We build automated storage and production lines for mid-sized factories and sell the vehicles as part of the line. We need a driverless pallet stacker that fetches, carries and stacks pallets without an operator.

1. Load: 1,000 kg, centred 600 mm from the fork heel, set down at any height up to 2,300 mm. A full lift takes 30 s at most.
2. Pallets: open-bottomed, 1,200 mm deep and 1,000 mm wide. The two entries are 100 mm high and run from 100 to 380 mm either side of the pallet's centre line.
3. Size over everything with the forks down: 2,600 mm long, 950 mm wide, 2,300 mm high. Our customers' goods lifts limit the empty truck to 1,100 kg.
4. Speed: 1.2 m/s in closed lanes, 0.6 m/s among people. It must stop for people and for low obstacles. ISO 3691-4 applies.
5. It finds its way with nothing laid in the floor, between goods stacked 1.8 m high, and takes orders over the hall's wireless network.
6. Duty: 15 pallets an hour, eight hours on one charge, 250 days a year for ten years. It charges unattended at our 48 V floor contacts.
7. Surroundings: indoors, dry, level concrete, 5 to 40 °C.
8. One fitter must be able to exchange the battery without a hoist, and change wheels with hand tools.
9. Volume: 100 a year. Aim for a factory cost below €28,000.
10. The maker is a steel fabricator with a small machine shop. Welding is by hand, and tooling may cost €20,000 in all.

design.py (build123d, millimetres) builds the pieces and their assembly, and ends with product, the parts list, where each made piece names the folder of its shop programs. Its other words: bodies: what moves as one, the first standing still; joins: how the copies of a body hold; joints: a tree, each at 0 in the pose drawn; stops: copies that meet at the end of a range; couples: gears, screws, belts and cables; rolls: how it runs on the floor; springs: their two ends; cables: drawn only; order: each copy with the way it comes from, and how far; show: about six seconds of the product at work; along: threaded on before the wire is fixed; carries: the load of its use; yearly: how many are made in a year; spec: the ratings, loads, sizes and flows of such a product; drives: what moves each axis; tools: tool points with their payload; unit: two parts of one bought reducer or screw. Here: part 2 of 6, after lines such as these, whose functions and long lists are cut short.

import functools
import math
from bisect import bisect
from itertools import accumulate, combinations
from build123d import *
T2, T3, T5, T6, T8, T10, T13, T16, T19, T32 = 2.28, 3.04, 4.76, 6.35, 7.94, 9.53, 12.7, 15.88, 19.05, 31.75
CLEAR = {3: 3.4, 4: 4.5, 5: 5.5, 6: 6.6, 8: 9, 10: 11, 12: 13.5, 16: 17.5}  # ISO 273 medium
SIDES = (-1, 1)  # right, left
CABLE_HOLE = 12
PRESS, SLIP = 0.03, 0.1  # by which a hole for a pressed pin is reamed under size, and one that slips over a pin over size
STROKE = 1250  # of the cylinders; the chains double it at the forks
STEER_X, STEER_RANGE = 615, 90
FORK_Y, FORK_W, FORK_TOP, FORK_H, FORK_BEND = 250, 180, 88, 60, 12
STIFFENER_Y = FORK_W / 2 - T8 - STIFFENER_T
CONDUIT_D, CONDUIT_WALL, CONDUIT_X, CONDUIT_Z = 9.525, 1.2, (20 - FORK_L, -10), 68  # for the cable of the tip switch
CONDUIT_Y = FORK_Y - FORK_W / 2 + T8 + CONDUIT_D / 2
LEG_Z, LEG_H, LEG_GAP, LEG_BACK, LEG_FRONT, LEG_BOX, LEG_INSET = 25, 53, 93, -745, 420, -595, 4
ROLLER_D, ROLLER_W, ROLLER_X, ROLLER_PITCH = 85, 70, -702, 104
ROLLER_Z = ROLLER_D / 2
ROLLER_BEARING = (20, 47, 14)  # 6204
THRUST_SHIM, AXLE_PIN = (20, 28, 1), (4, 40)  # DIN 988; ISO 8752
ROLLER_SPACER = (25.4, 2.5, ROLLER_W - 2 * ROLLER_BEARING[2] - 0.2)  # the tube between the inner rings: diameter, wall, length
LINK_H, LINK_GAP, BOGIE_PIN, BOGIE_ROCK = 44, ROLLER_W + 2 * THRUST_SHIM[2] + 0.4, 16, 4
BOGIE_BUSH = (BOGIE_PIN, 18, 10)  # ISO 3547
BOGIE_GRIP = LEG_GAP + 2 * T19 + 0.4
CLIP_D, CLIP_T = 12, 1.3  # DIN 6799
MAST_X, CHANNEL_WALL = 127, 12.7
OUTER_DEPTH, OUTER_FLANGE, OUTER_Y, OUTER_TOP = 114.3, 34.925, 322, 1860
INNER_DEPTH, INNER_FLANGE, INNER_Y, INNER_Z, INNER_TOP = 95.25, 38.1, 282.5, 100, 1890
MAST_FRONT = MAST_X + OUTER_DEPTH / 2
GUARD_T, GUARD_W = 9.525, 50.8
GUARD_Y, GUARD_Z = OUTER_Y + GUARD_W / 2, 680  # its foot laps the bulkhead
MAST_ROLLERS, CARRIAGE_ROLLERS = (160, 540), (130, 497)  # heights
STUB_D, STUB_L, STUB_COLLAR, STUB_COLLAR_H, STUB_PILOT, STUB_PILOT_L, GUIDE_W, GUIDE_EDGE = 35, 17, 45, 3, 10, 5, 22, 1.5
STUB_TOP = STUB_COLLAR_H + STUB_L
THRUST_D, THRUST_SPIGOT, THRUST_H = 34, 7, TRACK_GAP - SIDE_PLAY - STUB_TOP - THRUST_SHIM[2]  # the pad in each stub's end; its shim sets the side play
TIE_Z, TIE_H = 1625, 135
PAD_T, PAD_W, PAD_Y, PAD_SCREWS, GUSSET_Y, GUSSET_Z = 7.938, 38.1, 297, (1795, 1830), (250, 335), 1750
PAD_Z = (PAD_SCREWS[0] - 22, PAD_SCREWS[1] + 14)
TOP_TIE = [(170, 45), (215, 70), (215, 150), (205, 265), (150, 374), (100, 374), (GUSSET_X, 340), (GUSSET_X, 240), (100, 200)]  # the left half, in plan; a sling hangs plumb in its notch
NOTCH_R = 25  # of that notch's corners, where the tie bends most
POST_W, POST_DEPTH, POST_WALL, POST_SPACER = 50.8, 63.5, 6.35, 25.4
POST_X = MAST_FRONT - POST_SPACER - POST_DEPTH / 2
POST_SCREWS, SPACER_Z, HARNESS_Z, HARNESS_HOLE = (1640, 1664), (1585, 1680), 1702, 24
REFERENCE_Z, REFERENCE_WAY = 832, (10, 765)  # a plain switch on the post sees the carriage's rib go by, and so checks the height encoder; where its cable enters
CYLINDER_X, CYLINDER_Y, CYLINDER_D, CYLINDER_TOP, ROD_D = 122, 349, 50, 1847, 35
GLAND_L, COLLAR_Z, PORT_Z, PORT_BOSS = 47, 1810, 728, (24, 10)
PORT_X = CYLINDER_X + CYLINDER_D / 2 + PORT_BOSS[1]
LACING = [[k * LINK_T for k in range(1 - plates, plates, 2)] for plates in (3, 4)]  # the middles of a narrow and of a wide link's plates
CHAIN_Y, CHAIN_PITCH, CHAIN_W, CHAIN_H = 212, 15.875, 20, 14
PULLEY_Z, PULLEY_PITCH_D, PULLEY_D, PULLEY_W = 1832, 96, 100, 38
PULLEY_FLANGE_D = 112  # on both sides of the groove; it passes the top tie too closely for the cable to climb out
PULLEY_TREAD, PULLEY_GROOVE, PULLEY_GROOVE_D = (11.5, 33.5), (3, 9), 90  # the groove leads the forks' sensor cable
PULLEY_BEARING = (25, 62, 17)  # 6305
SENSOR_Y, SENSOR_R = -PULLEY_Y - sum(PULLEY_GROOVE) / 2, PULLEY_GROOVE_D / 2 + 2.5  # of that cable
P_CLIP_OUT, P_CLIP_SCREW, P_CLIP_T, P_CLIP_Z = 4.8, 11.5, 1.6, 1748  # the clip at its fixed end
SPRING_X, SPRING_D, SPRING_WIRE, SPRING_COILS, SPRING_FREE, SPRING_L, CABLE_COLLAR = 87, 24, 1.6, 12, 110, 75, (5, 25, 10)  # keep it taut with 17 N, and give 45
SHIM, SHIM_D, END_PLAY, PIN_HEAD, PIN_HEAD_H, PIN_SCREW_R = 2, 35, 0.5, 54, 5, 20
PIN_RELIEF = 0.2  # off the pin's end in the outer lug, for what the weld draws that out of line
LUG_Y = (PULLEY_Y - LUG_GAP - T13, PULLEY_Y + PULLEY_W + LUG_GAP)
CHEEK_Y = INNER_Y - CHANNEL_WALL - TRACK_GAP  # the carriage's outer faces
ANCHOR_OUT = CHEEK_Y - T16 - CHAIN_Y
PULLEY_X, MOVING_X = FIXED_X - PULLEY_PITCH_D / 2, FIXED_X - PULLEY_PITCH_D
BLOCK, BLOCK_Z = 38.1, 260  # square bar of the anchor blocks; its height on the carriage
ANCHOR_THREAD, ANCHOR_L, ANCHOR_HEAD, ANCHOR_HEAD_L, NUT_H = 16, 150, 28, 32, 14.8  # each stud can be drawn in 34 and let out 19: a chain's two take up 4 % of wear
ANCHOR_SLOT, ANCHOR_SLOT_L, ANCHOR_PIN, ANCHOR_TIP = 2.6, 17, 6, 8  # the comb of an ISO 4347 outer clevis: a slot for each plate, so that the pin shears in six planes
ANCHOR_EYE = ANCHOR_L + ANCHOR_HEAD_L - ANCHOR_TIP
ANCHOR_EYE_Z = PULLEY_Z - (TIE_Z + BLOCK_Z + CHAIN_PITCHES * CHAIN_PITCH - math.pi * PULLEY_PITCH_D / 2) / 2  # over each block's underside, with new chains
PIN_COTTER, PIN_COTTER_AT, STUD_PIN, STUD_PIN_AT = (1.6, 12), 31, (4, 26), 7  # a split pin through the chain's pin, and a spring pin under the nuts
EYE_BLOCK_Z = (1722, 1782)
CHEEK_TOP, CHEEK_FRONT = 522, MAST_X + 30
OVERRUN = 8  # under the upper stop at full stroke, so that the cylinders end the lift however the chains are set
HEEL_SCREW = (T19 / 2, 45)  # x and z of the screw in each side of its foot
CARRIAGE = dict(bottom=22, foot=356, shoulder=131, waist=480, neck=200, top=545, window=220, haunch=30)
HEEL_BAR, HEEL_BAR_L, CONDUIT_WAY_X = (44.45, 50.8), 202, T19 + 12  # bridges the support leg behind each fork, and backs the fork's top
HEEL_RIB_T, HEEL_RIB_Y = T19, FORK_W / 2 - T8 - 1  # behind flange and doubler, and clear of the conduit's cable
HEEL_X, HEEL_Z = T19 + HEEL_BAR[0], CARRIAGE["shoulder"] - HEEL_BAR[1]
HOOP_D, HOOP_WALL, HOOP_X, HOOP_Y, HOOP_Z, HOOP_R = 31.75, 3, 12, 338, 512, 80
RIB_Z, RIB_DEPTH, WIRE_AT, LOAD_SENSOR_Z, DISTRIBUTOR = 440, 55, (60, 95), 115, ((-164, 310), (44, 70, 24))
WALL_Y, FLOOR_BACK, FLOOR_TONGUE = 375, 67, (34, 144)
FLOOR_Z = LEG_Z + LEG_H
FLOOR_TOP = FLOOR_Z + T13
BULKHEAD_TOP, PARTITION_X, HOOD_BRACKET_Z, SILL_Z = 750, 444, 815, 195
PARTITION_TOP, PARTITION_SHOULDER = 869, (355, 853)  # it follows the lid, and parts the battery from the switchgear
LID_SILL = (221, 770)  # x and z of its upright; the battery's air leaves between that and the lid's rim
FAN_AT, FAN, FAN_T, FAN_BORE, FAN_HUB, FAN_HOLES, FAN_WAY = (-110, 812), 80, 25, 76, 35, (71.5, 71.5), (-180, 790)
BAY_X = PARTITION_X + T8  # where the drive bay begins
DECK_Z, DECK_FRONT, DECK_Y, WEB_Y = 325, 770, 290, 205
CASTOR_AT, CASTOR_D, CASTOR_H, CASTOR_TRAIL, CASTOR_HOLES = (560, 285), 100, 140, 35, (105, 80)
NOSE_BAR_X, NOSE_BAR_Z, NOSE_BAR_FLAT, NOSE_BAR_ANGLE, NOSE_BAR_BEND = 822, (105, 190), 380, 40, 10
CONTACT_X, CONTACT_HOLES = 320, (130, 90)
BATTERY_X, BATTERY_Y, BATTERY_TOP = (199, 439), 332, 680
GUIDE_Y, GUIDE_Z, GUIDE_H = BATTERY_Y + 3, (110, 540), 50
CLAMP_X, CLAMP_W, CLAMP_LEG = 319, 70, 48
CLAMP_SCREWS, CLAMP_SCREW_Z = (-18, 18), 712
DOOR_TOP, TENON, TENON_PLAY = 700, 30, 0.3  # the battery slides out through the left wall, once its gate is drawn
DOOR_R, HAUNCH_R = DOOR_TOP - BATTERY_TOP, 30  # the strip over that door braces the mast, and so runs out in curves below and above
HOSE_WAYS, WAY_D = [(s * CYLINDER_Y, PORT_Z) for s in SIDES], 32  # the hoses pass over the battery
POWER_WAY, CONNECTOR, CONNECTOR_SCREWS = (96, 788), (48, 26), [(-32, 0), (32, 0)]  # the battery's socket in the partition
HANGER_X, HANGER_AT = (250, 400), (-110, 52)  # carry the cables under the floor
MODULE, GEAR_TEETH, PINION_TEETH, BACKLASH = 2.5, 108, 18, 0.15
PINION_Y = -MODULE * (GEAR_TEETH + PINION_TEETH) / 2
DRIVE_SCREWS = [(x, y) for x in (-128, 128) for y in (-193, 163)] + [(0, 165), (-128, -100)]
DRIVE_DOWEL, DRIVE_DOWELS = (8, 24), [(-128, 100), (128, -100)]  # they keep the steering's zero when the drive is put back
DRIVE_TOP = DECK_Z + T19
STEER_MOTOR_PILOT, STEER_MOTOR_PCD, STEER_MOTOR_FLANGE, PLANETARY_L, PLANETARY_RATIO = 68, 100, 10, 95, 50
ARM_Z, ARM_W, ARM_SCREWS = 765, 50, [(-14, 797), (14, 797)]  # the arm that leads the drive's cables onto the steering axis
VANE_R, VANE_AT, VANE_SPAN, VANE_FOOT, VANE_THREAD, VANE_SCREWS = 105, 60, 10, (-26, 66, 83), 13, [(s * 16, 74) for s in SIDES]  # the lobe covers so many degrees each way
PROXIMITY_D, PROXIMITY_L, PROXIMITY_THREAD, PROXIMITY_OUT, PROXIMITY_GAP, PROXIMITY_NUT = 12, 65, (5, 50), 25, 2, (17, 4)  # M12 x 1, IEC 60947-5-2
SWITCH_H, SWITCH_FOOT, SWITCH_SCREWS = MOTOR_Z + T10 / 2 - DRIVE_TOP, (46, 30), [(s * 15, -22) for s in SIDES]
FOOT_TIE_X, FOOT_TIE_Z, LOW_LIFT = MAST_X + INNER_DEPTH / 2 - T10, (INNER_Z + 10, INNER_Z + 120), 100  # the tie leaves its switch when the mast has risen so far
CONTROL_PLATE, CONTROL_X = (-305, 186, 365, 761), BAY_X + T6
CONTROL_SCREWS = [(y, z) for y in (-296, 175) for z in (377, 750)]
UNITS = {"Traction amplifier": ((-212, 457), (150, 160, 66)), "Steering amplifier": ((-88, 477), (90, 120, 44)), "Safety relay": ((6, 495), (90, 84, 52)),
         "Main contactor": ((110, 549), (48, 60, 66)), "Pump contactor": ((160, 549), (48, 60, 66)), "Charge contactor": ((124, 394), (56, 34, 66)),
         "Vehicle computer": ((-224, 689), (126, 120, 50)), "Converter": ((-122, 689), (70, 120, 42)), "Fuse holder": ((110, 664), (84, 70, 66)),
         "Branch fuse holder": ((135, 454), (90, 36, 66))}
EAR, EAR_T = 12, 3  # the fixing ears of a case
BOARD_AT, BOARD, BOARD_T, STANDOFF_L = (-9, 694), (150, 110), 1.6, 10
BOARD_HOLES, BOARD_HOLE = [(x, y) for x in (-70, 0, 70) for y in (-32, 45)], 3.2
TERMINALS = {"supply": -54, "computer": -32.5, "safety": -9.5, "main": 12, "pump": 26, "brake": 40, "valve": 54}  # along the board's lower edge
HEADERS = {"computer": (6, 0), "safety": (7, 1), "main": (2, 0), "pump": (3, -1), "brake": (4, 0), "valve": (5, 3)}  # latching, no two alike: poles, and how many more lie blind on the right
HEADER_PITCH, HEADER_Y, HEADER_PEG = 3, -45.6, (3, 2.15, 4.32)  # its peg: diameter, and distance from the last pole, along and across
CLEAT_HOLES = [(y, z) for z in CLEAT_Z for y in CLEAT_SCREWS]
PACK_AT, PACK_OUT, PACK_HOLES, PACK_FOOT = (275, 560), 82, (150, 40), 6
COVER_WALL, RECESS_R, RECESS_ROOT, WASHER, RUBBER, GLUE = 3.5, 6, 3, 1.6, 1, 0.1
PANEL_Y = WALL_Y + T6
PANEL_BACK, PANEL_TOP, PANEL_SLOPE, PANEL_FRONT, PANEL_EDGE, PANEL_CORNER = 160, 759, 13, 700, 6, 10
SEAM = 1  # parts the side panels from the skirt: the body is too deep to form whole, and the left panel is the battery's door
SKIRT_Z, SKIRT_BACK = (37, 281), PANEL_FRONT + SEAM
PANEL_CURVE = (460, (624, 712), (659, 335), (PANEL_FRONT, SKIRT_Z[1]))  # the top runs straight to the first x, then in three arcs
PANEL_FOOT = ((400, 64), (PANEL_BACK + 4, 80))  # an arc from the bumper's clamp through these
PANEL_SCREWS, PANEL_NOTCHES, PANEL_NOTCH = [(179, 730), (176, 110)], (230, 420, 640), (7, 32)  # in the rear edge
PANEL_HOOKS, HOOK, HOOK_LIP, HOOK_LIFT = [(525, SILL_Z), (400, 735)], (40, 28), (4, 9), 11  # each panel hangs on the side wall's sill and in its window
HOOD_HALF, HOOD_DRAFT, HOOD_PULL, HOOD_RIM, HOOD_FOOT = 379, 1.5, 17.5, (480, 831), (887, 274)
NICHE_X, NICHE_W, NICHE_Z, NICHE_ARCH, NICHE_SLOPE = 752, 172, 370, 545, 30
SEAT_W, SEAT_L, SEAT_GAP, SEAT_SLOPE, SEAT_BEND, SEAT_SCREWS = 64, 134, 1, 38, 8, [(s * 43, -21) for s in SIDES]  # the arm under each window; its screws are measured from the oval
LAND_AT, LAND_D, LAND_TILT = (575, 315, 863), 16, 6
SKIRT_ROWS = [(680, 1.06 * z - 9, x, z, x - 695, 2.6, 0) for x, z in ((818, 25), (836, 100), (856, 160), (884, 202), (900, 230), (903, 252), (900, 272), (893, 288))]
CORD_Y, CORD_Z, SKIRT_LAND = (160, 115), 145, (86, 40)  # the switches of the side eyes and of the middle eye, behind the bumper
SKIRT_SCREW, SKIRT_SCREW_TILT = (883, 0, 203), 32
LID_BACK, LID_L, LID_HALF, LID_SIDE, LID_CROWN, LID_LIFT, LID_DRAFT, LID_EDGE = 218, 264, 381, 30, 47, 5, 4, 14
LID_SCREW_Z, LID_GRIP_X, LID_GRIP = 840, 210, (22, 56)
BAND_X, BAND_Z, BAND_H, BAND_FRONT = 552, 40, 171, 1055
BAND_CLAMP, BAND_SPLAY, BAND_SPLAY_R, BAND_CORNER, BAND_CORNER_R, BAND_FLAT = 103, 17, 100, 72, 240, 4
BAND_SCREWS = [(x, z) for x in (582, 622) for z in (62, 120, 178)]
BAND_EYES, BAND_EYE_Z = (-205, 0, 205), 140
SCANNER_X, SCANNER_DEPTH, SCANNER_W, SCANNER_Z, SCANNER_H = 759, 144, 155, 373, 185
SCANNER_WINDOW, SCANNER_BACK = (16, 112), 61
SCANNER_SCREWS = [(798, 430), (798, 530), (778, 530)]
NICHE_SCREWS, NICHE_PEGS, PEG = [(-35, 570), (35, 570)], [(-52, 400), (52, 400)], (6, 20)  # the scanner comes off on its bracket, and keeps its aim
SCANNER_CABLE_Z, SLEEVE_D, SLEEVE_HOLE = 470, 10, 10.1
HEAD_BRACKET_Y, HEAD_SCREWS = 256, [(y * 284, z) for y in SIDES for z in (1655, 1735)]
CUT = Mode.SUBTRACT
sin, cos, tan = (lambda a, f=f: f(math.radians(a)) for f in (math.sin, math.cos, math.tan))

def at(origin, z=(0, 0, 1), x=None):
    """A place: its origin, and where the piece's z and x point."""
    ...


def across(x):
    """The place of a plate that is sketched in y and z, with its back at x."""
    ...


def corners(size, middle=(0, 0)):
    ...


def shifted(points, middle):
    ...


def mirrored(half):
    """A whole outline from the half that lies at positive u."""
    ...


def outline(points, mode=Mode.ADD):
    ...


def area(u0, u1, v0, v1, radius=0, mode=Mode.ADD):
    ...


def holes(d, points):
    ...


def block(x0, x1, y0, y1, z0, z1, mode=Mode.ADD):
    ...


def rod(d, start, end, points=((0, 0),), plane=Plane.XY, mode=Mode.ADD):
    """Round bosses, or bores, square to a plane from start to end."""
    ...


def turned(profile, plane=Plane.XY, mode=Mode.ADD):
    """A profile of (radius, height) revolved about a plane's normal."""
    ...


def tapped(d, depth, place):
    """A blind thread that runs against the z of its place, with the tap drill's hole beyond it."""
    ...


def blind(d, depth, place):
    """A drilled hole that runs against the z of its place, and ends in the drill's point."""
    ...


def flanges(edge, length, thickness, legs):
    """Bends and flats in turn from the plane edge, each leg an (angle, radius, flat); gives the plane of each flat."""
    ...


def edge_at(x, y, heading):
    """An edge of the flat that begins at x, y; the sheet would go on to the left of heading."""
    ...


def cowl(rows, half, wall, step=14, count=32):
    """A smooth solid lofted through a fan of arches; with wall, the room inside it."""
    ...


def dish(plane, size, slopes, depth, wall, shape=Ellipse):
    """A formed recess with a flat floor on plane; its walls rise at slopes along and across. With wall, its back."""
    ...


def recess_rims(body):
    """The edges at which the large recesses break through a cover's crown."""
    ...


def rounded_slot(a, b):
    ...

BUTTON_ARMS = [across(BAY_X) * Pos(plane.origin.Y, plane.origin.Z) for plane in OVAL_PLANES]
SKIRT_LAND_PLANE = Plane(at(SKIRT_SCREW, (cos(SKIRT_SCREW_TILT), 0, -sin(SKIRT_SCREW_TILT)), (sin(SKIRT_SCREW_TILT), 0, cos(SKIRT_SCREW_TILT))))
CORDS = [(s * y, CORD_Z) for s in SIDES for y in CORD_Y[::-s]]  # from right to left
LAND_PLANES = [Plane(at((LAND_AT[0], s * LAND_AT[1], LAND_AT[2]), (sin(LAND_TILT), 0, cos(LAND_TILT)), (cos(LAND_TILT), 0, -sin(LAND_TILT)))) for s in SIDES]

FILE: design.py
@functools.cache
def skirt_body(wall=0):
    with BuildPart() as body:
        add(cowl(SKIRT_ROWS, lambda p: PANEL_Y + T6 - tan(HOOD_DRAFT) * (p.X - SKIRT_BACK), wall))
        for side in SIDES:
            land = Plane(at((NOSE_BAR_X + COVER_WALL, side * sum(CORD_Y) / 2, CORD_Z), (1, 0, 0)))
            add(dish(land, SKIRT_LAND, (62, 68), 75, wall, rounded_slot), mode=CUT)
        fillet(recess_rims(body), RECESS_R - wall)
        add(dish(SKIRT_LAND_PLANE, (LAND_D + 4, LAND_D + 4), (30, 30), 6, wall), mode=CUT)
    return body.part


def make_skirt():
    with BuildPart() as skirt:
        add(skirt_body())
        block(SKIRT_BACK, BAND_FRONT, -2 * WALL_Y, 2 * WALL_Y, *SKIRT_Z, Mode.INTERSECT)
        add(skirt_body(COVER_WALL), mode=CUT)
        rod(CLEAR[16], NOSE_BAR_X - 2, NOSE_BAR_X + 5, CORDS, Plane.YZ, CUT)
        rod(CLEAR[6], -8, 2, plane=SKIRT_LAND_PLANE, mode=CUT)
    return skirt.part


def panel_top(x):
    return PANEL_TOP + (x - PANEL_BACK) * tan(PANEL_SLOPE)


LID_PLACE = Pos(LID_BACK, 0, panel_top(LID_BACK) + LID_LIFT) * Rot(0, -PANEL_SLOPE, 0)
LID_SCREW_X = PARTITION_X + T8 / 2


def lid_inside(z):
    """Half the width inside the lid at that height, over the partition."""
    return LID_HALF - COVER_WALL / cos(LID_DRAFT) - (z - panel_top(LID_SCREW_X) - LID_LIFT) * cos(PANEL_SLOPE) * tan(LID_DRAFT)


LID_SCREWS = [at((LID_SCREW_X, s * lid_inside(LID_SCREW_Z), LID_SCREW_Z), (0, s * cos(LID_DRAFT), sin(LID_DRAFT))) for s in SIDES]


def lid_body(wall=0):
    with BuildPart() as body:
        with BuildSketch(Plane.XY.offset(-10)):
            grow = 10 * tan(LID_DRAFT) - wall / cos(LID_DRAFT)
            area(-grow, LID_L + grow, -LID_HALF - grow, LID_HALF + grow)
        extrude(amount=LID_CROWN + 20, taper=LID_DRAFT)
        crown = LID_HALF ** 2 / (2 * (LID_CROWN - LID_SIDE))
        with Locations(Location((LID_L / 2, 0, LID_CROWN - crown), (90, 0, 0))):
            Sphere(crown - wall, mode=Mode.INTERSECT)
        fillet(body.edges().filter_by(lambda e: e.bounding_box().max.Z > 0), LID_EDGE - wall)
        add(dish(Plane((LID_GRIP_X, 0, LID_CROWN - 5)), LID_GRIP, (35, 35), 8, wall), mode=CUT)
    return body.part


def make_battery_lid():
    with BuildPart() as lid:
        add(lid_body())
        split(bisect_by=Plane.XY)
        add(lid_body(COVER_WALL), mode=CUT)
        for place in LID_SCREWS:
            rod(CLEAR[4], -2, 6, plane=Plane(LID_PLACE.inverse() * place), mode=CUT)
    return lid.part


def on_rolled_edge(point):
    """Whether a corner of a side panel lies on its top or its front edge."""
    return point.Y > PANEL_TOP - 1 or point.Y > SKIRT_Z[1] - 1 and abs(point.X) > PANEL_CURVE[0] - 1


def make_right_panel():
    """It goes round the bumper's clamp, and so comes off by itself once its two screws are out."""
    behind, over = BAND_X - SEAM, BAND_Z + BAND_H + SEAM
    with BuildPart() as panel:
        with BuildSketch() as flat:
            with BuildLine():
                edge = Line((PANEL_BACK, PANEL_TOP), (PANEL_CURVE[0], panel_top(PANEL_CURVE[0])))
                for point in PANEL_CURVE[1:]:
                    edge = TangentArc(edge @ 1, point, tangent=edge % 1)
                edge = Polyline(edge @ 1, (PANEL_FRONT, over), (behind, over), (behind, SKIRT_Z[0]))
                ThreePointArc(edge @ 1, *PANEL_FOOT)
                Line(PANEL_FOOT[-1], (PANEL_BACK, PANEL_TOP))
            make_face()
            fillet(flat.vertices().sort_by_distance((*PANEL_FOOT[-1], 0))[0], PANEL_CORNER)
            holes(CLEAR[6], PANEL_SCREWS)
            for z in PANEL_NOTCHES:
                area(PANEL_BACK - 10, PANEL_BACK + PANEL_NOTCH[0], z - PANEL_NOTCH[1] / 2, z + PANEL_NOTCH[1] / 2, 3, CUT)
        extrude(amount=T6, dir=(0, 0, 1))
        fillet(panel.faces().sort_by(Axis.Z)[-1].outer_wire().edges().filter_by(lambda e: on_rolled_edge(e @ 0) and on_rolled_edge(e @ 1)), PANEL_EDGE)
    return panel.part


def make_left_panel():
    with BuildPart() as panel:
        add(make_right_panel())
        mirror(about=Plane.YZ, mode=Mode.REPLACE)
    return panel.part


def make_panel_hook():
    """Its pad is bonded flat to the panel; its lip, which has a lead-in, drops behind the side wall. y points inboard."""
    (wide, high), (lip, drop), gap = HOOK, HOOK_LIP, T6 + 0.4
    with BuildPart() as hook:
        with BuildSketch(Plane.YZ):
            outline([(GLUE, 0), (gap, 0), (gap, lip - drop), (gap + lip / 2, -drop), (gap + lip, -drop), (gap + lip, high), (GLUE, high)])
        extrude(amount=wide / 2, both=True)
    return hook.part


def make_band_seat():
    """Fills the side panel's corner under the bumper band, and stays on the chassis with it."""
    with BuildPart() as seat:
        with BuildSketch():
            area(BAND_X, PANEL_FRONT, SKIRT_Z[0], BAND_Z + BAND_H)
            holes(CLEAR[6], BAND_SCREWS)
        extrude(amount=T6)
    return seat.part


def band_legs():
    """The band's bends, as (angle, inside radius, flat), from its right clamp round to its left one."""
    x, y = BAND_X + BAND_CLAMP, PANEL_Y + T6  # on the inner face
    x, y = x + (BAND_SPLAY_R + T5) * sin(BAND_SPLAY), y + (BAND_SPLAY_R + T5) * (1 - cos(BAND_SPLAY))
    x, y = x + BAND_CORNER_R * (sin(BAND_SPLAY) + sin(BAND_CORNER)), y + BAND_CORNER_R * (cos(BAND_CORNER) - cos(BAND_SPLAY))
    x, y = x + BAND_FLAT * cos(BAND_CORNER), y - BAND_FLAT * sin(BAND_CORNER)
    bulge = (1 - sin(BAND_CORNER)) / cos(BAND_CORNER)
    straight = (BAND_FRONT - T5 - x - y * bulge) / (cos(BAND_SPLAY) + sin(BAND_SPLAY) * bulge)
    front = (y + straight * sin(BAND_SPLAY)) / cos(BAND_CORNER)
    corner = BAND_SPLAY + BAND_CORNER
    return [(-BAND_SPLAY, BAND_SPLAY_R, straight), (corner, BAND_CORNER_R, BAND_FLAT), (180 - 2 * BAND_CORNER, front, BAND_FLAT), (corner, BAND_CORNER_R, straight), (-BAND_SPLAY, BAND_SPLAY_R, BAND_CLAMP)]


BAND_PLACE = at((BAND_X, -PANEL_Y - T6 - T5, BAND_Z), (0, 1, 0), (0, 0, 1))
BAND_R = band_legs()[2][1]
BAND_EYE_PLACES = [Pos(BAND_FRONT - T5 - BAND_R, 0, BAND_EYE_Z) * Rot(0, 0, math.degrees(math.asin(y / BAND_R))) * across(BAND_R) for y in BAND_EYES]


def make_bumper_band():
    """Drawn as it sits. It is formed 21 further out, so that it pulls each cord with 16 N; a push of 6 anywhere on it slackens one."""
    with BuildPart() as band:
        block(0, BAND_H, 0, BAND_CLAMP, 0, T5)
        flanges(edge_at(0, BAND_CLAMP, 0), BAND_H, T5, band_legs())
        rod(CLEAR[6], -1, 2 * (PANEL_Y + T6 + T5) + 1, [(z - BAND_Z, x - BAND_X) for x, z in BAND_SCREWS], mode=CUT)
        for place in BAND_EYE_PLACES:
            rod(CLEAR[6], -2, T5 + 2, plane=Plane(BAND_PLACE.inverse() * place), mode=CUT)
    return band.part


def make_band_clamp():
    with BuildPart() as clamp:
        with BuildSketch():
            area(BAND_X, BAND_X + BAND_CLAMP, BAND_Z, BAND_Z + BAND_H, 3)
            holes(CLEAR[6], BAND_SCREWS)
        extrude(amount=T2)
    return clamp.part


def make_scanner_bracket():
    """A U that stands on the floor of the hood's niche: x across, y up, z forward."""
    half = SCANNER_W / 2 - T3
    with BuildPart() as bracket:
        block(-half, half, SCANNER_Z, SCANNER_Z + SCANNER_H, 0, T3)
        for edge in (edge_at(half, SCANNER_Z + SCANNER_H, -90), edge_at(-half, SCANNER_Z, 90)):
            flanges(edge, SCANNER_H, T3, [(90, T3, SCANNER_X + SCANNER_BACK - NICHE_X - 2 * T3 - 10)])
        with BuildSketch():
            area(NICHE_SCREWS[0][0] - 11, NICHE_SCREWS[1][0] + 11, SCANNER_Z + SCANNER_H - 10, NICHE_SCREWS[0][1] + 10, 6)
            holes(CLEAR[6], NICHE_SCREWS)
        extrude(amount=T3)
        rod(PEG[0] - PRESS, 0, T3, NICHE_PEGS, mode=CUT)
        rod(HARNESS_HOLE, 0, T3, [(0, SCANNER_CABLE_Z)], mode=CUT)
        rod(CLEAR[6], -SCANNER_W, SCANNER_W, [(z, x - NICHE_X) for x, z in SCANNER_SCREWS], Plane.YZ, CUT)
    return bracket.part


# ---------------------------------------------------------------- chassis: laser-cut plate, welded in a jig

def make_leg_bar():
    with BuildPart() as bar:
        with BuildSketch():
            outline([(LEG_BACK, LEG_Z), (LEG_FRONT - 40, LEG_Z), (LEG_FRONT, LEG_Z + 30), (LEG_FRONT, FLOOR_Z), (LEG_BACK + 30, FLOOR_Z), (LEG_BACK, FLOOR_Z - 20)])
            holes(BOGIE_PIN, [(ROLLER_X, ROLLER_Z)])
        extrude(amount=T19)
    return bar.part


def make_leg_plate():
    with BuildPart() as plate:
        with BuildSketch():
            area(LEG_BOX, LEG_FRONT - 45, -LEG_GAP / 2, LEG_GAP / 2)
        extrude(amount=T10)
    return plate.part


ENCODER_EARS = [(WIRE_AT[0], WIRE_AT[1] + s * 38) for s in SIDES]
FLOOR_WAYS = [(POST_X - 6, 0), (WIRE_AT[0] + 76, WIRE_AT[1])]  # for the head's harness and the height encoder's cable


def make_floor_plate():
    with BuildPart() as floor:
        with BuildSketch():
            outline([(x, y) for y, x in mirrored([(WALL_Y, BAY_X), (WALL_Y, CYLINDER_X - 40), (WALL_Y - 16, FLOOR_BACK), (FLOOR_TONGUE[1], FLOOR_BACK), FLOOR_TONGUE[::-1]])])
            holes(CLEAR[12], [(CYLINDER_X, s * CYLINDER_Y) for s in SIDES])
            holes(HARNESS_HOLE, FLOOR_WAYS)
            holes(6, corners(CONTACT_HOLES, (CONTACT_X, 0)) + ENCODER_EARS)
            outside = GUIDE_Y + T6 + TENON_PLAY
            area(CLAMP_X - TENON / 2 - TENON_PLAY, CLAMP_X + TENON / 2 + TENON_PLAY, outside - 13, outside, mode=CUT)
        extrude(amount=T13)
    return floor.part


def make_bulkhead():
    with BuildPart() as wall:
        with BuildSketch():
            area(-WALL_Y, WALL_Y, FLOOR_TOP, BULKHEAD_TOP)
            holes(HARNESS_HOLE, HOSE_WAYS)
        extrude(amount=T10)
    return wall.part


def make_lid_sill():
    """An angle on the bulkhead, which catches what falls behind the lid: x across, y forward."""
    length, flat = 2 * WALL_Y - 1, LID_SILL[0] - MAST_FRONT - 2 - 2 * T3
    with BuildPart() as sill:
        block(-length / 2, length / 2, -flat, 0, 0, T3)
        flanges(edge_at(-length / 2, 0, 0), length, T3, [(90, T3, LID_SILL[1] - BULKHEAD_TOP - 2 * T3)])
    return sill.part


def make_partition():
    ear = lambda z: (lid_inside(z) - 0.06, z)
    with BuildPart() as wall:
        with BuildSketch():
            with BuildLine():
                edge = Polyline(*mirrored([PARTITION_SHOULDER, ear(LID_SCREW_Z + 7), ear(LID_SCREW_Z - 7), (WALL_Y, LID_SCREW_Z - 7), (WALL_Y, FLOOR_TOP)]))
                ThreePointArc(edge @ 1, (0, PARTITION_TOP), edge @ 0)
            make_face()
            holes(WAY_D, HOSE_WAYS)
            holes(FAN_BORE, [FAN_AT])
            holes(4, corners(FAN_HOLES, FAN_AT))
            holes(CABLE_HOLE, [FAN_WAY])
            with Locations(POWER_WAY):
                Rectangle(CONNECTOR[0] + 1, CONNECTOR[1] + 1, mode=CUT)
            holes(5, shifted(CONNECTOR_SCREWS, POWER_WAY))
            holes(6, CONTROL_SCREWS + CLEAT_HOLES + ARM_SCREWS + [p for arm in BUTTON_ARMS for p in shifted(SEAT_SCREWS, tuple(arm.position)[1:])])
            holes(8, corners(PACK_HOLES, PACK_AT))
        extrude(amount=T8, dir=(0, 0, 1))
        for place in LID_SCREWS:
            tapped(4, 10, across(PARTITION_X).inverse() * place)
    return wall.part


def make_side_wall():
    """Its top edge carries the battery lid; its rear edge is the black strip behind the side panel."""
    rim = lambda x: (x, panel_top(x) + LID_LIFT - 0.15)
    haunch = PANEL_BACK, BULKHEAD_TOP
    with BuildPart() as wall:
        with BuildSketch() as flat:
            outline([(PANEL_BACK - 60, 100), (PANEL_BACK - 60, BULKHEAD_TOP), haunch, rim(LID_BACK - 10), rim(BAY_X), (BAY_X, SILL_Z),
                     (SKIRT_BACK + 12, SILL_Z), (SKIRT_BACK + 12, 45), (BAND_X, 45), (400, 72), (PANEL_BACK - 25, FLOOR_Z + 4)])
            fillet(flat.vertices().sort_by_distance((0, 0, 0))[:2], PANEL_CORNER * 3)
            fillet(flat.vertices().sort_by_distance((*haunch, 0))[0], HAUNCH_R)
            holes(6, PANEL_SCREWS + BAND_SCREWS)
            holes(5, [(CLAMP_X + x, CLAMP_SCREW_Z) for x in CLAMP_SCREWS])
            with Locations(PANEL_HOOKS[1]):
                area(-HOOK[0] / 2 - 4, HOOK[0] / 2 + 4, 0, HOOK[1] + HOOK_LIFT + 3, 3, CUT)
        extrude(amount=T6)
    return wall.part


def make_open_side_wall():
    """The left one, with the battery's door."""
    with BuildPart() as wall:
        add(make_side_wall())
        with BuildSketch() as door:
            area(MAST_FRONT + T10, PARTITION_X, FLOOR_TOP - 1, DOOR_TOP)
            fillet(door.vertices().group_by(Axis.Y)[0], 4)
            fillet(door.vertices().group_by(Axis.Y)[-1], DOOR_R)
        extrude(amount=T6, mode=CUT)
    return wall.part


def make_battery_gate():
    """Stands in the door, with one tenon in the floor and one in the battery's clamp."""
    tenon, half = TENON / 2, CLAMP_W / 2
    with BuildPart() as gate:
        with BuildSketch():
            outline(mirrored([(tenon - 2, FLOOR_Z + 1), (tenon, FLOOR_Z + 4), (tenon, FLOOR_TOP), (half, FLOOR_TOP), (half, BATTERY_TOP - 0.5), (tenon, BATTERY_TOP - 0.5),
                              (tenon, BATTERY_TOP + T6), (tenon - 2, BATTERY_TOP + T6 + 3)]))
        extrude(amount=T6)
    return gate.part


def make_battery_guide():
    with BuildPart() as guide:
        with BuildSketch():
            area(MAST_FRONT + T10, PARTITION_X, 0, GUIDE_H)
        extrude(amount=T6)
    return guide.part


def make_cable_hanger():
    (y, z), r = HANGER_AT, WAY_D / 2 + 7
    with BuildPart() as hanger:
        with BuildSketch():
            with Locations(HANGER_AT):
                Circle(r)
            area(y - r, y + r, z, FLOOR_Z + 5)
            area(y - r, y + r, FLOOR_Z, FLOOR_Z + 5, mode=CUT)
            holes(WAY_D, [HANGER_AT])
        extrude(amount=T6)
    return hanger.part


def make_castor_plate():
    with BuildPart() as plate:
        with BuildSketch():
            area(-70, 70, WEB_Y - 10 - CASTOR_AT[1], WALL_Y - CASTOR_AT[1])
            holes(8, corners(CASTOR_HOLES))
        extrude(amount=T13)
    return plate.part


def make_deck_web():
    with BuildPart() as web:
        with BuildSketch():
            outline([(BAY_X, CASTOR_H + T13), (CASTOR_AT[0] + 80, CASTOR_H + T13), (DECK_FRONT - 10, DECK_Z - 45), (DECK_FRONT - 10, DECK_Z - T13), (BAY_X, DECK_Z - T13)])
        extrude(amount=T10)
    return web.part


def make_deck():
    """The drive goes down through its opening."""
    back, front = BAY_X - STEER_X, DECK_FRONT - STEER_X
    with BuildPart() as deck:
        with BuildSketch():
            outline([(x, y) for y, x in mirrored([(DECK_Y, back), (DECK_Y, front - 70), (DECK_Y - 60, front)])])
            holes(MODULE * (GEAR_TEETH + 2) + 15, [(0, 0)])
            with Locations((0, PINION_Y / 2)):
                SlotCenterToCenter(-PINION_Y, STEER_MOTOR_PILOT + 8, rotation=90, mode=CUT)
            holes(10, DRIVE_SCREWS)
            holes(DRIVE_DOWEL[0] - PRESS, DRIVE_DOWELS)
        extrude(amount=T13)
    return deck.part


def make_nose_bar():
    """Closes the chassis in front and carries the skirt and the bumper's switches: x up, y across, z rearward."""
    height, half = NOSE_BAR_Z[1] - NOSE_BAR_Z[0], NOSE_BAR_FLAT / 2
    slant = (WALL_Y - half - NOSE_BAR_BEND - T6) / cos(NOSE_BAR_ANGLE)
    with BuildPart() as bar:
        block(0, height, -half, half, 0, T6)
        for edge in (edge_at(0, half, 0), edge_at(height, -half, 180)):
            flanges(edge, height, T6, [(NOSE_BAR_ANGLE, NOSE_BAR_BEND, slant), (90 - NOSE_BAR_ANGLE, NOSE_BAR_BEND, 28)])
        rod(CLEAR[16], 0, T6, [(z - NOSE_BAR_Z[0], y) for y, z in CORDS], mode=CUT)
    return bar.part


def make_skirt_bracket():
    land = SKIRT_LAND_PLANE.offset(-COVER_WALL)
    pad = lambda u, drop=0: tuple(land.from_local_coords((u, 0, -drop)))[::2]
    with BuildPart() as bracket:
        with BuildSketch():
            outline([(NOSE_BAR_X, NOSE_BAR_Z[1] - 30), pad(-8, 20), pad(-8), pad(8), pad(8, 24), (NOSE_BAR_X, NOSE_BAR_Z[1])])
        extrude(amount=T13)
        tapped(6, 12, at((*pad(0), T13 / 2), (cos(SKIRT_SCREW_TILT), -sin(SKIRT_SCREW_TILT), 0), (0, 0, 1)))
    return bracket.part


def make_hood_bracket():
    land = LAND_PLANES[0].offset(-COVER_WALL)
    pad = lambda u, drop=0: tuple(land.from_local_coords((u, 0, -drop)))[::2]
    with BuildPart() as bracket:
        with BuildSketch():
            outline([(BAY_X, HOOD_BRACKET_Z - 42), (BAY_X + 90, HOOD_BRACKET_Z - 25), pad(8, 40), pad(8), pad(-8), pad(-16, 24), (BAY_X + 40, HOOD_BRACKET_Z), (BAY_X, HOOD_BRACKET_Z)])
        extrude(amount=T13)
        tapped(6, 12, at((*pad(0), T13 / 2), (sin(LAND_TILT), cos(LAND_TILT), 0), (0, 0, 1)))
    return bracket.part


def make_battery_clamp():
    """An angle on the battery's rim: y points to the side wall."""
    with BuildPart() as clamp:
        block(-CLAMP_W / 2, CLAMP_W / 2, -CLAMP_LEG - 10, -2 * T6 - 2, 0, T6)
        flanges(edge_at(-CLAMP_W / 2, -2 * T6 - 2, 0), CLAMP_W, T6, [(90, T6 + 2, CLAMP_LEG - 8)])
        rod(CLEAR[5], -1, T6 + 1, [(x, CLAMP_SCREW_Z - BATTERY_TOP) for x in CLAMP_SCREWS], Plane.XZ, CUT)
        block(-TENON / 2 - TENON_PLAY, TENON / 2 + TENON_PLAY, GUIDE_Y - WALL_Y - TENON_PLAY, GUIDE_Y - WALL_Y + T6 + TENON_PLAY, 0, T6, CUT)
    return clamp.part


def make_cable_arm():
    """The drive's cables turn freely in its bush, and so twist along their whole length: x across, y up, z forward."""
    half, knee, reach = ARM_W / 2, 2 * T6 + 2, STEER_X - BAY_X
    with BuildPart() as arm:
        block(-half, half, ARM_Z + knee, ARM_SCREWS[0][1] + 12, 0, T6)
        flanges(edge_at(half, ARM_Z + knee, 180), ARM_W, T6, [(90, T6 + 2, reach + half - knee)])
        rod(CLEAR[6], 0, T6, ARM_SCREWS, mode=CUT)
        rod(WAY_D, -ARM_Z - T6, -ARM_Z, [(0, reach)], Plane.XZ, CUT)
    return arm.part


def unit_ears(middle, size):
    return [(middle[0], middle[1] + s * (size[1] + EAR) / 2) for s in SIDES]


def make_control_plate():
    with BuildPart() as plate:
        with BuildSketch():
            area(*CONTROL_PLATE, 6)
            holes(CLEAR[6], CONTROL_SCREWS)
            holes(4, [p for unit in UNITS.values() for p in unit_ears(*unit)])
            holes(3, shifted(BOARD_HOLES, BOARD_AT))
        extrude(amount=T6)
    return plate.part


def header_ends(name):
    """Where the first and the last pole of a header lie along the board."""
    poles, blind = HEADERS[name]
    return [TERMINALS[name] + HEADER_PITCH * (blind + s * (poles - 1)) / 2 for s in SIDES]


def make_interface_board():
    peg, inset, reach = HEADER_PEG
    with BuildPart() as board:
        with BuildSketch():
            Rectangle(*BOARD)
            holes(BOARD_HOLE, BOARD_HOLES)
            for name, (poles, _) in HEADERS.items():
                left, right = header_ends(name)
                holes(peg, [(x, HEADER_Y - reach) for x in ((left + inset, right - inset) if poles > 3 else [(left + right) / 2])])
        extrude(amount=BOARD_T)
    return board.part


# ---------------------------------------------------------------- tandem load rollers

def make_bogie_link():
    axles = [s * ROLLER_PITCH / 2 for s in SIDES]
    with BuildPart() as link:
        with BuildSketch():
            SlotCenterToCenter(ROLLER_PITCH, LINK_H)
            holes(ROLLER_BEARING[0], [(x, 0) for x in axles])
            holes(BOGIE_BUSH[1], [(0, 0)])
        extrude(amount=T10)
        rod(AXLE_PIN[0], -LINK_H, LINK_H, [(x, T10 / 2) for x in axles], Plane.XZ, CUT)
    return link.part


def roller_axle_profile():
    r, half = ROLLER_BEARING[0] / 2 - 0.007, LINK_GAP / 2 + T10  # g6: it slides out of the bearings once its pins are drawn
    return [(0, -half), (r - 1, -half), (r, 1 - half), (r, half - 1), (r - 1, half), (0, half)]


def make_roller_axle():
    with BuildPart() as axle:
        turned(roller_axle_profile())
        rod(AXLE_PIN[0], -LINK_H, LINK_H, [(0, s * (LINK_GAP + T10) / 2) for s in SIDES], Plane.XZ, CUT)
    return axle.part


def make_roller_spacer():
    d, wall, length = ROLLER_SPACER
    with BuildPart() as spacer:
        rod(d, -length / 2, length / 2)
        rod(d - 2 * wall, -length / 2, length / 2, mode=CUT)
    return spacer.part


def bogie_pin_profile():
    r, grip = BOGIE_PIN / 2 - 0.03, BOGIE_GRIP / 2
    groove = grip + CLIP_T + 0.05
    end = [(r, grip), (CLIP_D / 2, grip), (CLIP_D / 2, groove), (r, groove), (r, grip + 4), (r - 1, grip + 5), (0, grip + 5)]
    return [*((r, -z) for r, z in reversed(end)), *end]


def make_bogie_pin():
    with BuildPart() as pin:
        turned(bogie_pin_profile())
    return pin.part


# ---------------------------------------------------------------- mast

def channel(depth, flange):
    """A channel's section: its back on the x axis, open toward +y."""
    area(-depth / 2, depth / 2, 0, flange)
    area(CHANNEL_WALL - depth / 2, depth / 2 - CHANNEL_WALL, CHANNEL_WALL, flange, mode=CUT)


def make_outer_upright():
    with BuildPart() as upright:
        with BuildSketch():
            channel(OUTER_DEPTH, OUTER_FLANGE)
        extrude(amount=OUTER_TOP - FLOOR_TOP)
    return upright.part


def make_inner_upright():
    """The holes that locate the stubs are blind, so that the carriage's pads run on an unbroken web."""
    with BuildPart() as upright:
        with BuildSketch():
            channel(INNER_DEPTH, INNER_FLANGE)
        extrude(amount=INNER_TOP - INNER_Z)
        for z in MAST_ROLLERS:
            blind(STUB_PILOT, STUB_PILOT_L + 1, at((0, 0, z - INNER_Z), (0, -1, 0)))
    return upright.part


def make_cylinder_guard():
    """It shares the upright's pull, and hands that on to the bulkhead; the port's adapter passes through its foot. y points inboard."""
    with BuildPart() as guard:
        with BuildSketch():
            Rectangle(GUARD_T, GUARD_W)
        extrude(amount=OUTER_TOP - GUARD_Z)
        rod(HARNESS_HOLE, -GUARD_T, GUARD_T, [(GUARD_Y - CYLINDER_Y, PORT_Z - GUARD_Z)], Plane.YZ, CUT)
    return guard.part


def make_cylinder_collar():
    """The barrel's port passes through the slot in front, as the cylinder is lowered in."""
    back, r, port = OUTER_Y - CYLINDER_Y, CYLINDER_D / 2 + 9, PORT_X - CYLINDER_X + 1
    with BuildPart() as collar:
        with BuildSketch():
            Circle(r)
            area(-r, port + 10, back, 0)
            area(0, port + 10, -10, PORT_BOSS[0] / 2 + 11, 8)
            area(-r, r, -r, back, mode=CUT)
            holes(CYLINDER_D + 0.6, [(0, 0)])
            area(-15, 15, back, 0, mode=CUT)
            area(0, port, -PORT_BOSS[0] / 2 - 1, PORT_BOSS[0] / 2 + 1, mode=CUT)
        extrude(amount=T10)
    return collar.part

def make_outer_tie():
    with BuildPart() as tie:
        with BuildSketch():
            area(-OUTER_Y + 8, OUTER_Y - 8, TIE_Z, TIE_Z + TIE_H)
            holes(8, HEAD_SCREWS)
            holes(CLEAR[6], [(0, z) for z in POST_SCREWS])
            holes(5, [(SENSOR_Y + P_CLIP_SCREW, P_CLIP_Z)])
            holes(HARNESS_HOLE, [(0, HARNESS_Z)])
        extrude(amount=T13)
    return tie.part


SWITCH_BRACKETS = [Pos(STEER_X, 0, DRIVE_TOP) * Rot(0, 0, VANE_AT + 90) * Pos(0, -VANE_R - PROXIMITY_GAP - PROXIMITY_OUT),
                   at((FOOT_TIE_X - PROXIMITY_GAP - PROXIMITY_OUT, POST_W / 2, FOOT_TIE_Z[0] + LOW_LIFT), (0, 1, 0), (0, 0, 1)),
                   at((T19 + RIB_DEPTH + PROXIMITY_GAP + PROXIMITY_OUT, POST_W / 2, REFERENCE_Z), (0, 1, 0), (0, 0, -1))]  # one on the drive plate, two on the post


def make_switch_bracket():
    """An angle whose face lies on y = 0; the switch looks along y."""
    (wide, long), knee = SWITCH_FOOT, 2 * T3
    with BuildPart() as bracket:
        block(-wide / 2, wide / 2, -long, -knee, 0, T3)
        flanges(edge_at(-wide / 2, -knee, 0), wide, T3, [(90, T3, SWITCH_H + PROXIMITY_D - knee)])
        rod(CLEAR[5], 0, T3, SWITCH_SCREWS, mode=CUT)
        rod(PROXIMITY_D + 0.5, 0, T3, [(0, SWITCH_H)], Plane.XZ, CUT)
    return bracket.part


def make_head_post():
    """Steadies the head, and hides its harness."""
    with BuildPart() as post:
        with BuildSketch():
            RectangleRounded(POST_DEPTH, POST_W, 2 * POST_WALL)
            RectangleRounded(POST_DEPTH - 2 * POST_WALL, POST_W - 2 * POST_WALL, POST_WALL, mode=CUT)
        extrude(amount=TIE_Z + TIE_H - FLOOR_TOP)
        rod(6, 0, POST_DEPTH, [(0, z - FLOOR_TOP) for z in POST_SCREWS], Plane.YZ, CUT)
        rod(HARNESS_HOLE, 0, POST_DEPTH, [(0, HARNESS_Z - FLOOR_TOP)], Plane.YZ, CUT)
        for place in SWITCH_BRACKETS[1:]:
            rod(5, -POST_WALL, 0, SWITCH_SCREWS, Plane(Pos(-POST_X, 0, -FLOOR_TOP) * place), CUT)
        rod(CABLE_HOLE, -POST_W, 0, shifted([REFERENCE_WAY], (0, -FLOOR_TOP)), Plane.XZ, CUT)
    return post.part


def make_post_spacer():
    """The gusset between post and tie; it is screwed in once the inner mast has passed."""
    with BuildPart() as spacer:
        with BuildSketch(Plane.XZ):
            outline([(0, SPACER_Z[0]), (POST_SPACER, SPACER_Z[0] + POST_SPACER), (POST_SPACER, SPACER_Z[1]), (0, SPACER_Z[1])])
        extrude(amount=BLOCK / 2, both=True)
        rod(CLEAR[6], 0, POST_SPACER, [(0, z) for z in POST_SCREWS], Plane.YZ, CUT)
    return spacer.part


def make_anchor_block():
    with BuildPart() as anchor:
        with BuildSketch():
            area(-ANCHOR_OUT, BLOCK - ANCHOR_OUT, -BLOCK / 2, BLOCK / 2)
            holes(CLEAR[ANCHOR_THREAD], [(0, 0)])
        extrude(amount=BLOCK)
    return anchor.part


def make_eye_block():
    with BuildPart() as eye:
        with BuildSketch():
            Rectangle(BLOCK, BLOCK)
        extrude(amount=EYE_BLOCK_Z[1] - EYE_BLOCK_Z[0])
        tapped(20, 36, Pos(0, 0, EYE_BLOCK_Z[1] - EYE_BLOCK_Z[0]))
    return eye.part


def make_top_tie():
    with BuildPart() as tie:
        with BuildSketch() as flat:
            outline([*TOP_TIE, *((x, -y) for x, y in reversed(TOP_TIE))])
            fillet(flat.vertices().sort_by_distance((TOP_TIE[0][0], 0, 0))[:2], NOTCH_R)
            holes(CLEAR[10], [(CYLINDER_X, s * CYLINDER_Y) for s in SIDES])
        extrude(amount=T32)
    return tie.part


def make_tie_gusset():
    half = (GUSSET_Y[1] - GUSSET_Y[0]) / 2
    with BuildPart() as gusset:
        with BuildSketch():
            outline(mirrored([(half - 15, GUSSET_Z), (half, GUSSET_Z + 25), (half, INNER_TOP + T32 - 6)]))
            holes(CLEAR[6], [(0, z) for z in PAD_SCREWS])
        extrude(amount=T10)
    return gusset.part


def make_guide_pad():
    """Steadies the lowered inner mast against the outer upright; its slanted foot leads it on"""
    with BuildPart() as pad:
        with BuildSketch(Plane.XZ):
            outline([(0, PAD_Z[0]), (PAD_T, PAD_Z[0] + PAD_T), (PAD_T, PAD_Z[1]), (0, PAD_Z[1])])
        extrude(amount=PAD_W / 2, both=True)
        rod(6, 0, PAD_T, [(0, z) for z in PAD_SCREWS], Plane.YZ, CUT)
    return pad.part


def make_foot_tie():
    with BuildPart() as tie:
        with BuildSketch():
            area(INNER_FLANGE - INNER_Y, INNER_Y - INNER_FLANGE, *FOOT_TIE_Z)
        extrude(amount=T10)
    return tie.part


def make_pulley_lug():
    """Its tip is the carriage's upper stop. All four are reamed first, and welded to the top tie on one mandrel, which is drawn before the uprights close its way."""
    top, stop = INNER_TOP - PULLEY_Z, CHEEK_TOP + STROKE + OVERRUN - PULLEY_Z
    with BuildPart() as lug:
        with BuildSketch():
            outline([(-28, top), (28, top), (28, -20), (-4, stop), (-28, stop)])
            holes(PULLEY_BEARING[0], [(0, 0)])
            holes(6, [(0, PIN_SCREW_R)])
        extrude(amount=T13)
    return lug.part


def roller_stub_profile():
    """The outside from the pilot to the end, and the bore for the pad from the end inward."""
    pilot, seat, bore = STUB_PILOT / 2 - 0.1, STUB_D / 2 + 0.01, THRUST_SHIM[0] / 2 - PRESS
    return ([(pilot - 1, -STUB_PILOT_L), (pilot, 1 - STUB_PILOT_L), (pilot, 0), (STUB_COLLAR / 2, 0), (STUB_COLLAR / 2, STUB_COLLAR_H),
             (seat, STUB_COLLAR_H), (seat, STUB_TOP - 1), (seat - 1, STUB_TOP)],
            [(bore + 0.5, STUB_TOP), (bore, STUB_TOP - 0.5), (bore, STUB_TOP - THRUST_SPIGOT)])


def make_roller_stub():
    outside, bore = roller_stub_profile()
    with BuildPart() as stub:
        turned([(0, outside[0][1]), *outside, *bore, (0, bore[-1][1])])
    return stub.part


def thrust_pad_profile():
    spigot, head = THRUST_SHIM[0] / 2, THRUST_D / 2
    return [(spigot - 1, -THRUST_SPIGOT), (spigot, 1 - THRUST_SPIGOT), (spigot, 0), (head, 0), (head, THRUST_H - 1.5), (head - 1.5, THRUST_H)]


def make_thrust_pad():
    """Slides on the channel's web, and takes the side load that the roller round it cannot."""
    with BuildPart() as pad:
        turned([(0, -THRUST_SPIGOT), *thrust_pad_profile(), (0, THRUST_H)])
    return pad.part


def chain_pulley_profile():
    """The rim from its inboard face outward, and the bore likewise."""
    flange, rim, tread, groove = PULLEY_FLANGE_D / 2, PULLEY_D / 2, (PULLEY_PITCH_D - CHAIN_H) / 2, PULLEY_GROOVE_D / 2
    seat, width = PULLEY_BEARING[1] / 2 - 0.007, PULLEY_BEARING[2]  # N7
    notch = lambda r, span, beyond: [(flange, span[0]), (r, span[0]), (r, span[1]), (beyond, span[1])]
    end = [(seat + 0.5, 0), (seat, 0.5), (seat, width), (seat - 3, width)]
    return ([(flange - 0.5, 0), (flange, 0.5), *notch(groove, PULLEY_GROOVE, flange), *notch(tread, PULLEY_TREAD, rim), (rim, PULLEY_W - 0.5), (rim - 0.5, PULLEY_W)],
            [*end, *((r, PULLEY_W - z) for r, z in reversed(end))])


def make_chain_pulley():
    rim, bore = chain_pulley_profile()
    with BuildPart() as pulley:
        turned(rim + bore[::-1])
    return pulley.part


def pulley_pin_profile():
    r, seat = PULLEY_BEARING[0] / 2 - 0.015, LUG_Y[1] - LUG_Y[0]
    end, length = r - PIN_RELIEF / 2, seat + T13
    return [(0, -PIN_HEAD_H), (PIN_HEAD / 2 - 0.5, -PIN_HEAD_H), (PIN_HEAD / 2, 0.5 - PIN_HEAD_H), (PIN_HEAD / 2, 0), (r, 0), (r, seat - END_PLAY), (end, seat), (end, length - 1), (end - 1, length), (0, length)]


def make_pulley_pin():
    with BuildPart() as pin:
        turned(pulley_pin_profile())
        rod(CLEAR[6], -PIN_HEAD_H, 0, [(PIN_SCREW_R, 0)], mode=CUT)
    return pin.part


def chain_anchor_profile():
    r, head, top = ANCHOR_THREAD / 2, ANCHOR_HEAD / 2, ANCHOR_L + ANCHOR_HEAD_L
    return [(0, 0), (r - 1.5, 0), (r, 1.5), (r, ANCHOR_L), (head, ANCHOR_L + head - r), (head, top - 1), (head - 1, top), (0, top)]


def make_chain_anchor():
    top = ANCHOR_L + ANCHOR_HEAD_L
    with BuildPart() as anchor:
        turned(chain_anchor_profile())
        for y in LACING[0]:
            block(-ANCHOR_HEAD, ANCHOR_HEAD, y - ANCHOR_SLOT / 2, y + ANCHOR_SLOT / 2, top - ANCHOR_SLOT_L, top, CUT)
        rod(ANCHOR_PIN, -ANCHOR_HEAD, ANCHOR_HEAD, [(0, ANCHOR_EYE)], Plane.XZ, CUT)
        rod(STUD_PIN[0], -ANCHOR_HEAD, ANCHOR_HEAD, [(0, STUD_PIN_AT)], Plane.YZ, CUT)
    return anchor.part


# ---------------------------------------------------------------- carriage and forks

def make_carriage_plate():
    c, inside = CARRIAGE, STIFFENER_Y
    with BuildPart() as plate:
        with BuildSketch() as flat:
            haunch = [(CHEEK_Y + 60, c["shoulder"]), (CHEEK_Y + 8, c["shoulder"] + 70)]
            outline(mirrored([(c["foot"], c["bottom"]), (c["foot"], c["shoulder"]), *haunch, (CHEEK_Y + 8, c["waist"]), (c["neck"], c["waist"]), (c["neck"], c["top"])]))
            fillet([flat.vertices().sort_by_distance((*p, 0))[0] for p in mirrored(haunch)], c["haunch"])
            for side in SIDES:
                area(side * FORK_Y - inside, side * FORK_Y + inside, 0, FORK_TOP - T8, 6, CUT)
                area(side * (CONDUIT_Y - 4), side * FORK_Y, CONDUIT_Z - 5, CONDUIT_Z + 5, 4, CUT)  # for the tip switch's cable
            area(-140, 140, c["window"], RIB_Z - 40, 30, CUT)
            holes(18, [(0, LOAD_SENSOR_Z)])
        extrude(amount=T19)
        for point in unit_ears(*DISTRIBUTOR):
            tapped(4, 8, Pos(*point, T19))
        for side in SIDES:
            tapped(6, 14, at((side * c["foot"], *HEEL_SCREW[::-1]), (side, 0, 0)))
    return plate.part


def make_carriage_cheek():
    with BuildPart() as cheek:
        with BuildSketch():
            outline([(T19, CARRIAGE["shoulder"]), (HEEL_X, CARRIAGE["shoulder"]), (HEEL_X, INNER_Z), (CHEEK_FRONT, INNER_Z), (CHEEK_FRONT, CHEEK_TOP), (MAST_X - 30, CHEEK_TOP), (T19, CARRIAGE["waist"] - 10)])
            area(MOVING_X - 32, CHEEK_FRONT + 20, BLOCK_Z - 70, BLOCK_Z - 2, 10, CUT)  # room for the spanner
            area(MOVING_X - 9, MOVING_X + 9, BLOCK_Z + ANCHOR_EYE_Z - 42, BLOCK_Z + ANCHOR_EYE_Z + 27, 8, CUT)  # and for the chain's pin
            holes(STUB_PILOT, [(MAST_X, z) for z in CARRIAGE_ROLLERS])
        extrude(amount=T16)
    return cheek.part


def make_carriage_rib():
    """The sensor cable passes through its tongue, and the cable's spring bears under it."""
    seat = SPRING_D / 2 + 4
    with BuildPart() as rib:
        with BuildSketch():
            area(T19, T19 + RIB_DEPTH, T16 - CHEEK_Y, CHEEK_Y - T16)
            area(T19, SPRING_X, SENSOR_Y - seat, SENSOR_Y + seat)
            with Locations((SPRING_X, SENSOR_Y)):
                Circle(seat)
            holes(6, [WIRE_AT])
            holes(CABLE_HOLE, [(SPRING_X, SENSOR_Y)])
        extrude(amount=T13)
    return rib.part


def make_cable_spring():
    with BuildPart() as spring:
        rod(SPRING_D, 0, SPRING_L)
        rod(SPRING_D - 2 * SPRING_WIRE, 0, SPRING_L, mode=CUT)
    return spring.part


def make_heel_bar():
    """Leads the fork's moment from its two ribs over the support leg into the cheek; z points outboard."""
    with BuildPart() as bar:
        block(0, HEEL_BAR[0], -HEEL_BAR[1] / 2, HEEL_BAR[1] / 2, -HEEL_BAR_L / 2, HEEL_BAR_L / 2)
        rod(CABLE_HOLE, -HEEL_BAR[1], HEEL_BAR[1], [(CONDUIT_WAY_X - T19, CONDUIT_Y - FORK_Y)], Plane.XZ, CUT)
    return bar.part


def make_heel_rib():
    """Stands in line with a flange of the fork."""
    foot = CARRIAGE["bottom"] + 2
    with BuildPart() as rib:
        with BuildSketch():
            outline([(T19, foot), (T19 + 20, foot), (HEEL_X, foot + 20), (HEEL_X, HEEL_Z), (T19, HEEL_Z)])
        extrude(amount=HEEL_RIB_T)
    return rib.part


def make_fork_conduit():
    with BuildPart() as conduit:
        rod(CONDUIT_D, 0, CONDUIT_X[1] - CONDUIT_X[0])
        rod(CONDUIT_D - 2 * CONDUIT_WALL, 0, CONDUIT_X[1] - CONDUIT_X[0], mode=CUT)
    return conduit.part


HOOP_RISE, HOOP_REACH = HOOP_Z - CARRIAGE["shoulder"] - T6, HOOP_Y - CARRIAGE["neck"]


def make_hoop():
    with BuildPart() as hoop:
        with BuildLine():
            FilletPolyline((0, 0, 0), (0, 0, HOOP_RISE), (0, HOOP_REACH, HOOP_RISE), radius=HOOP_R)
        with BuildSketch():
            Circle(HOOP_D / 2)
            holes(HOOP_D - 2 * HOOP_WALL, [(0, 0)])
        sweep()
    return hoop.part


def make_hoop_foot():
    """Shuts the tube where it overhangs the carriage plate."""
    with BuildPart() as foot:
        rod(HOOP_D + 4, 0, T6)
    return foot.part
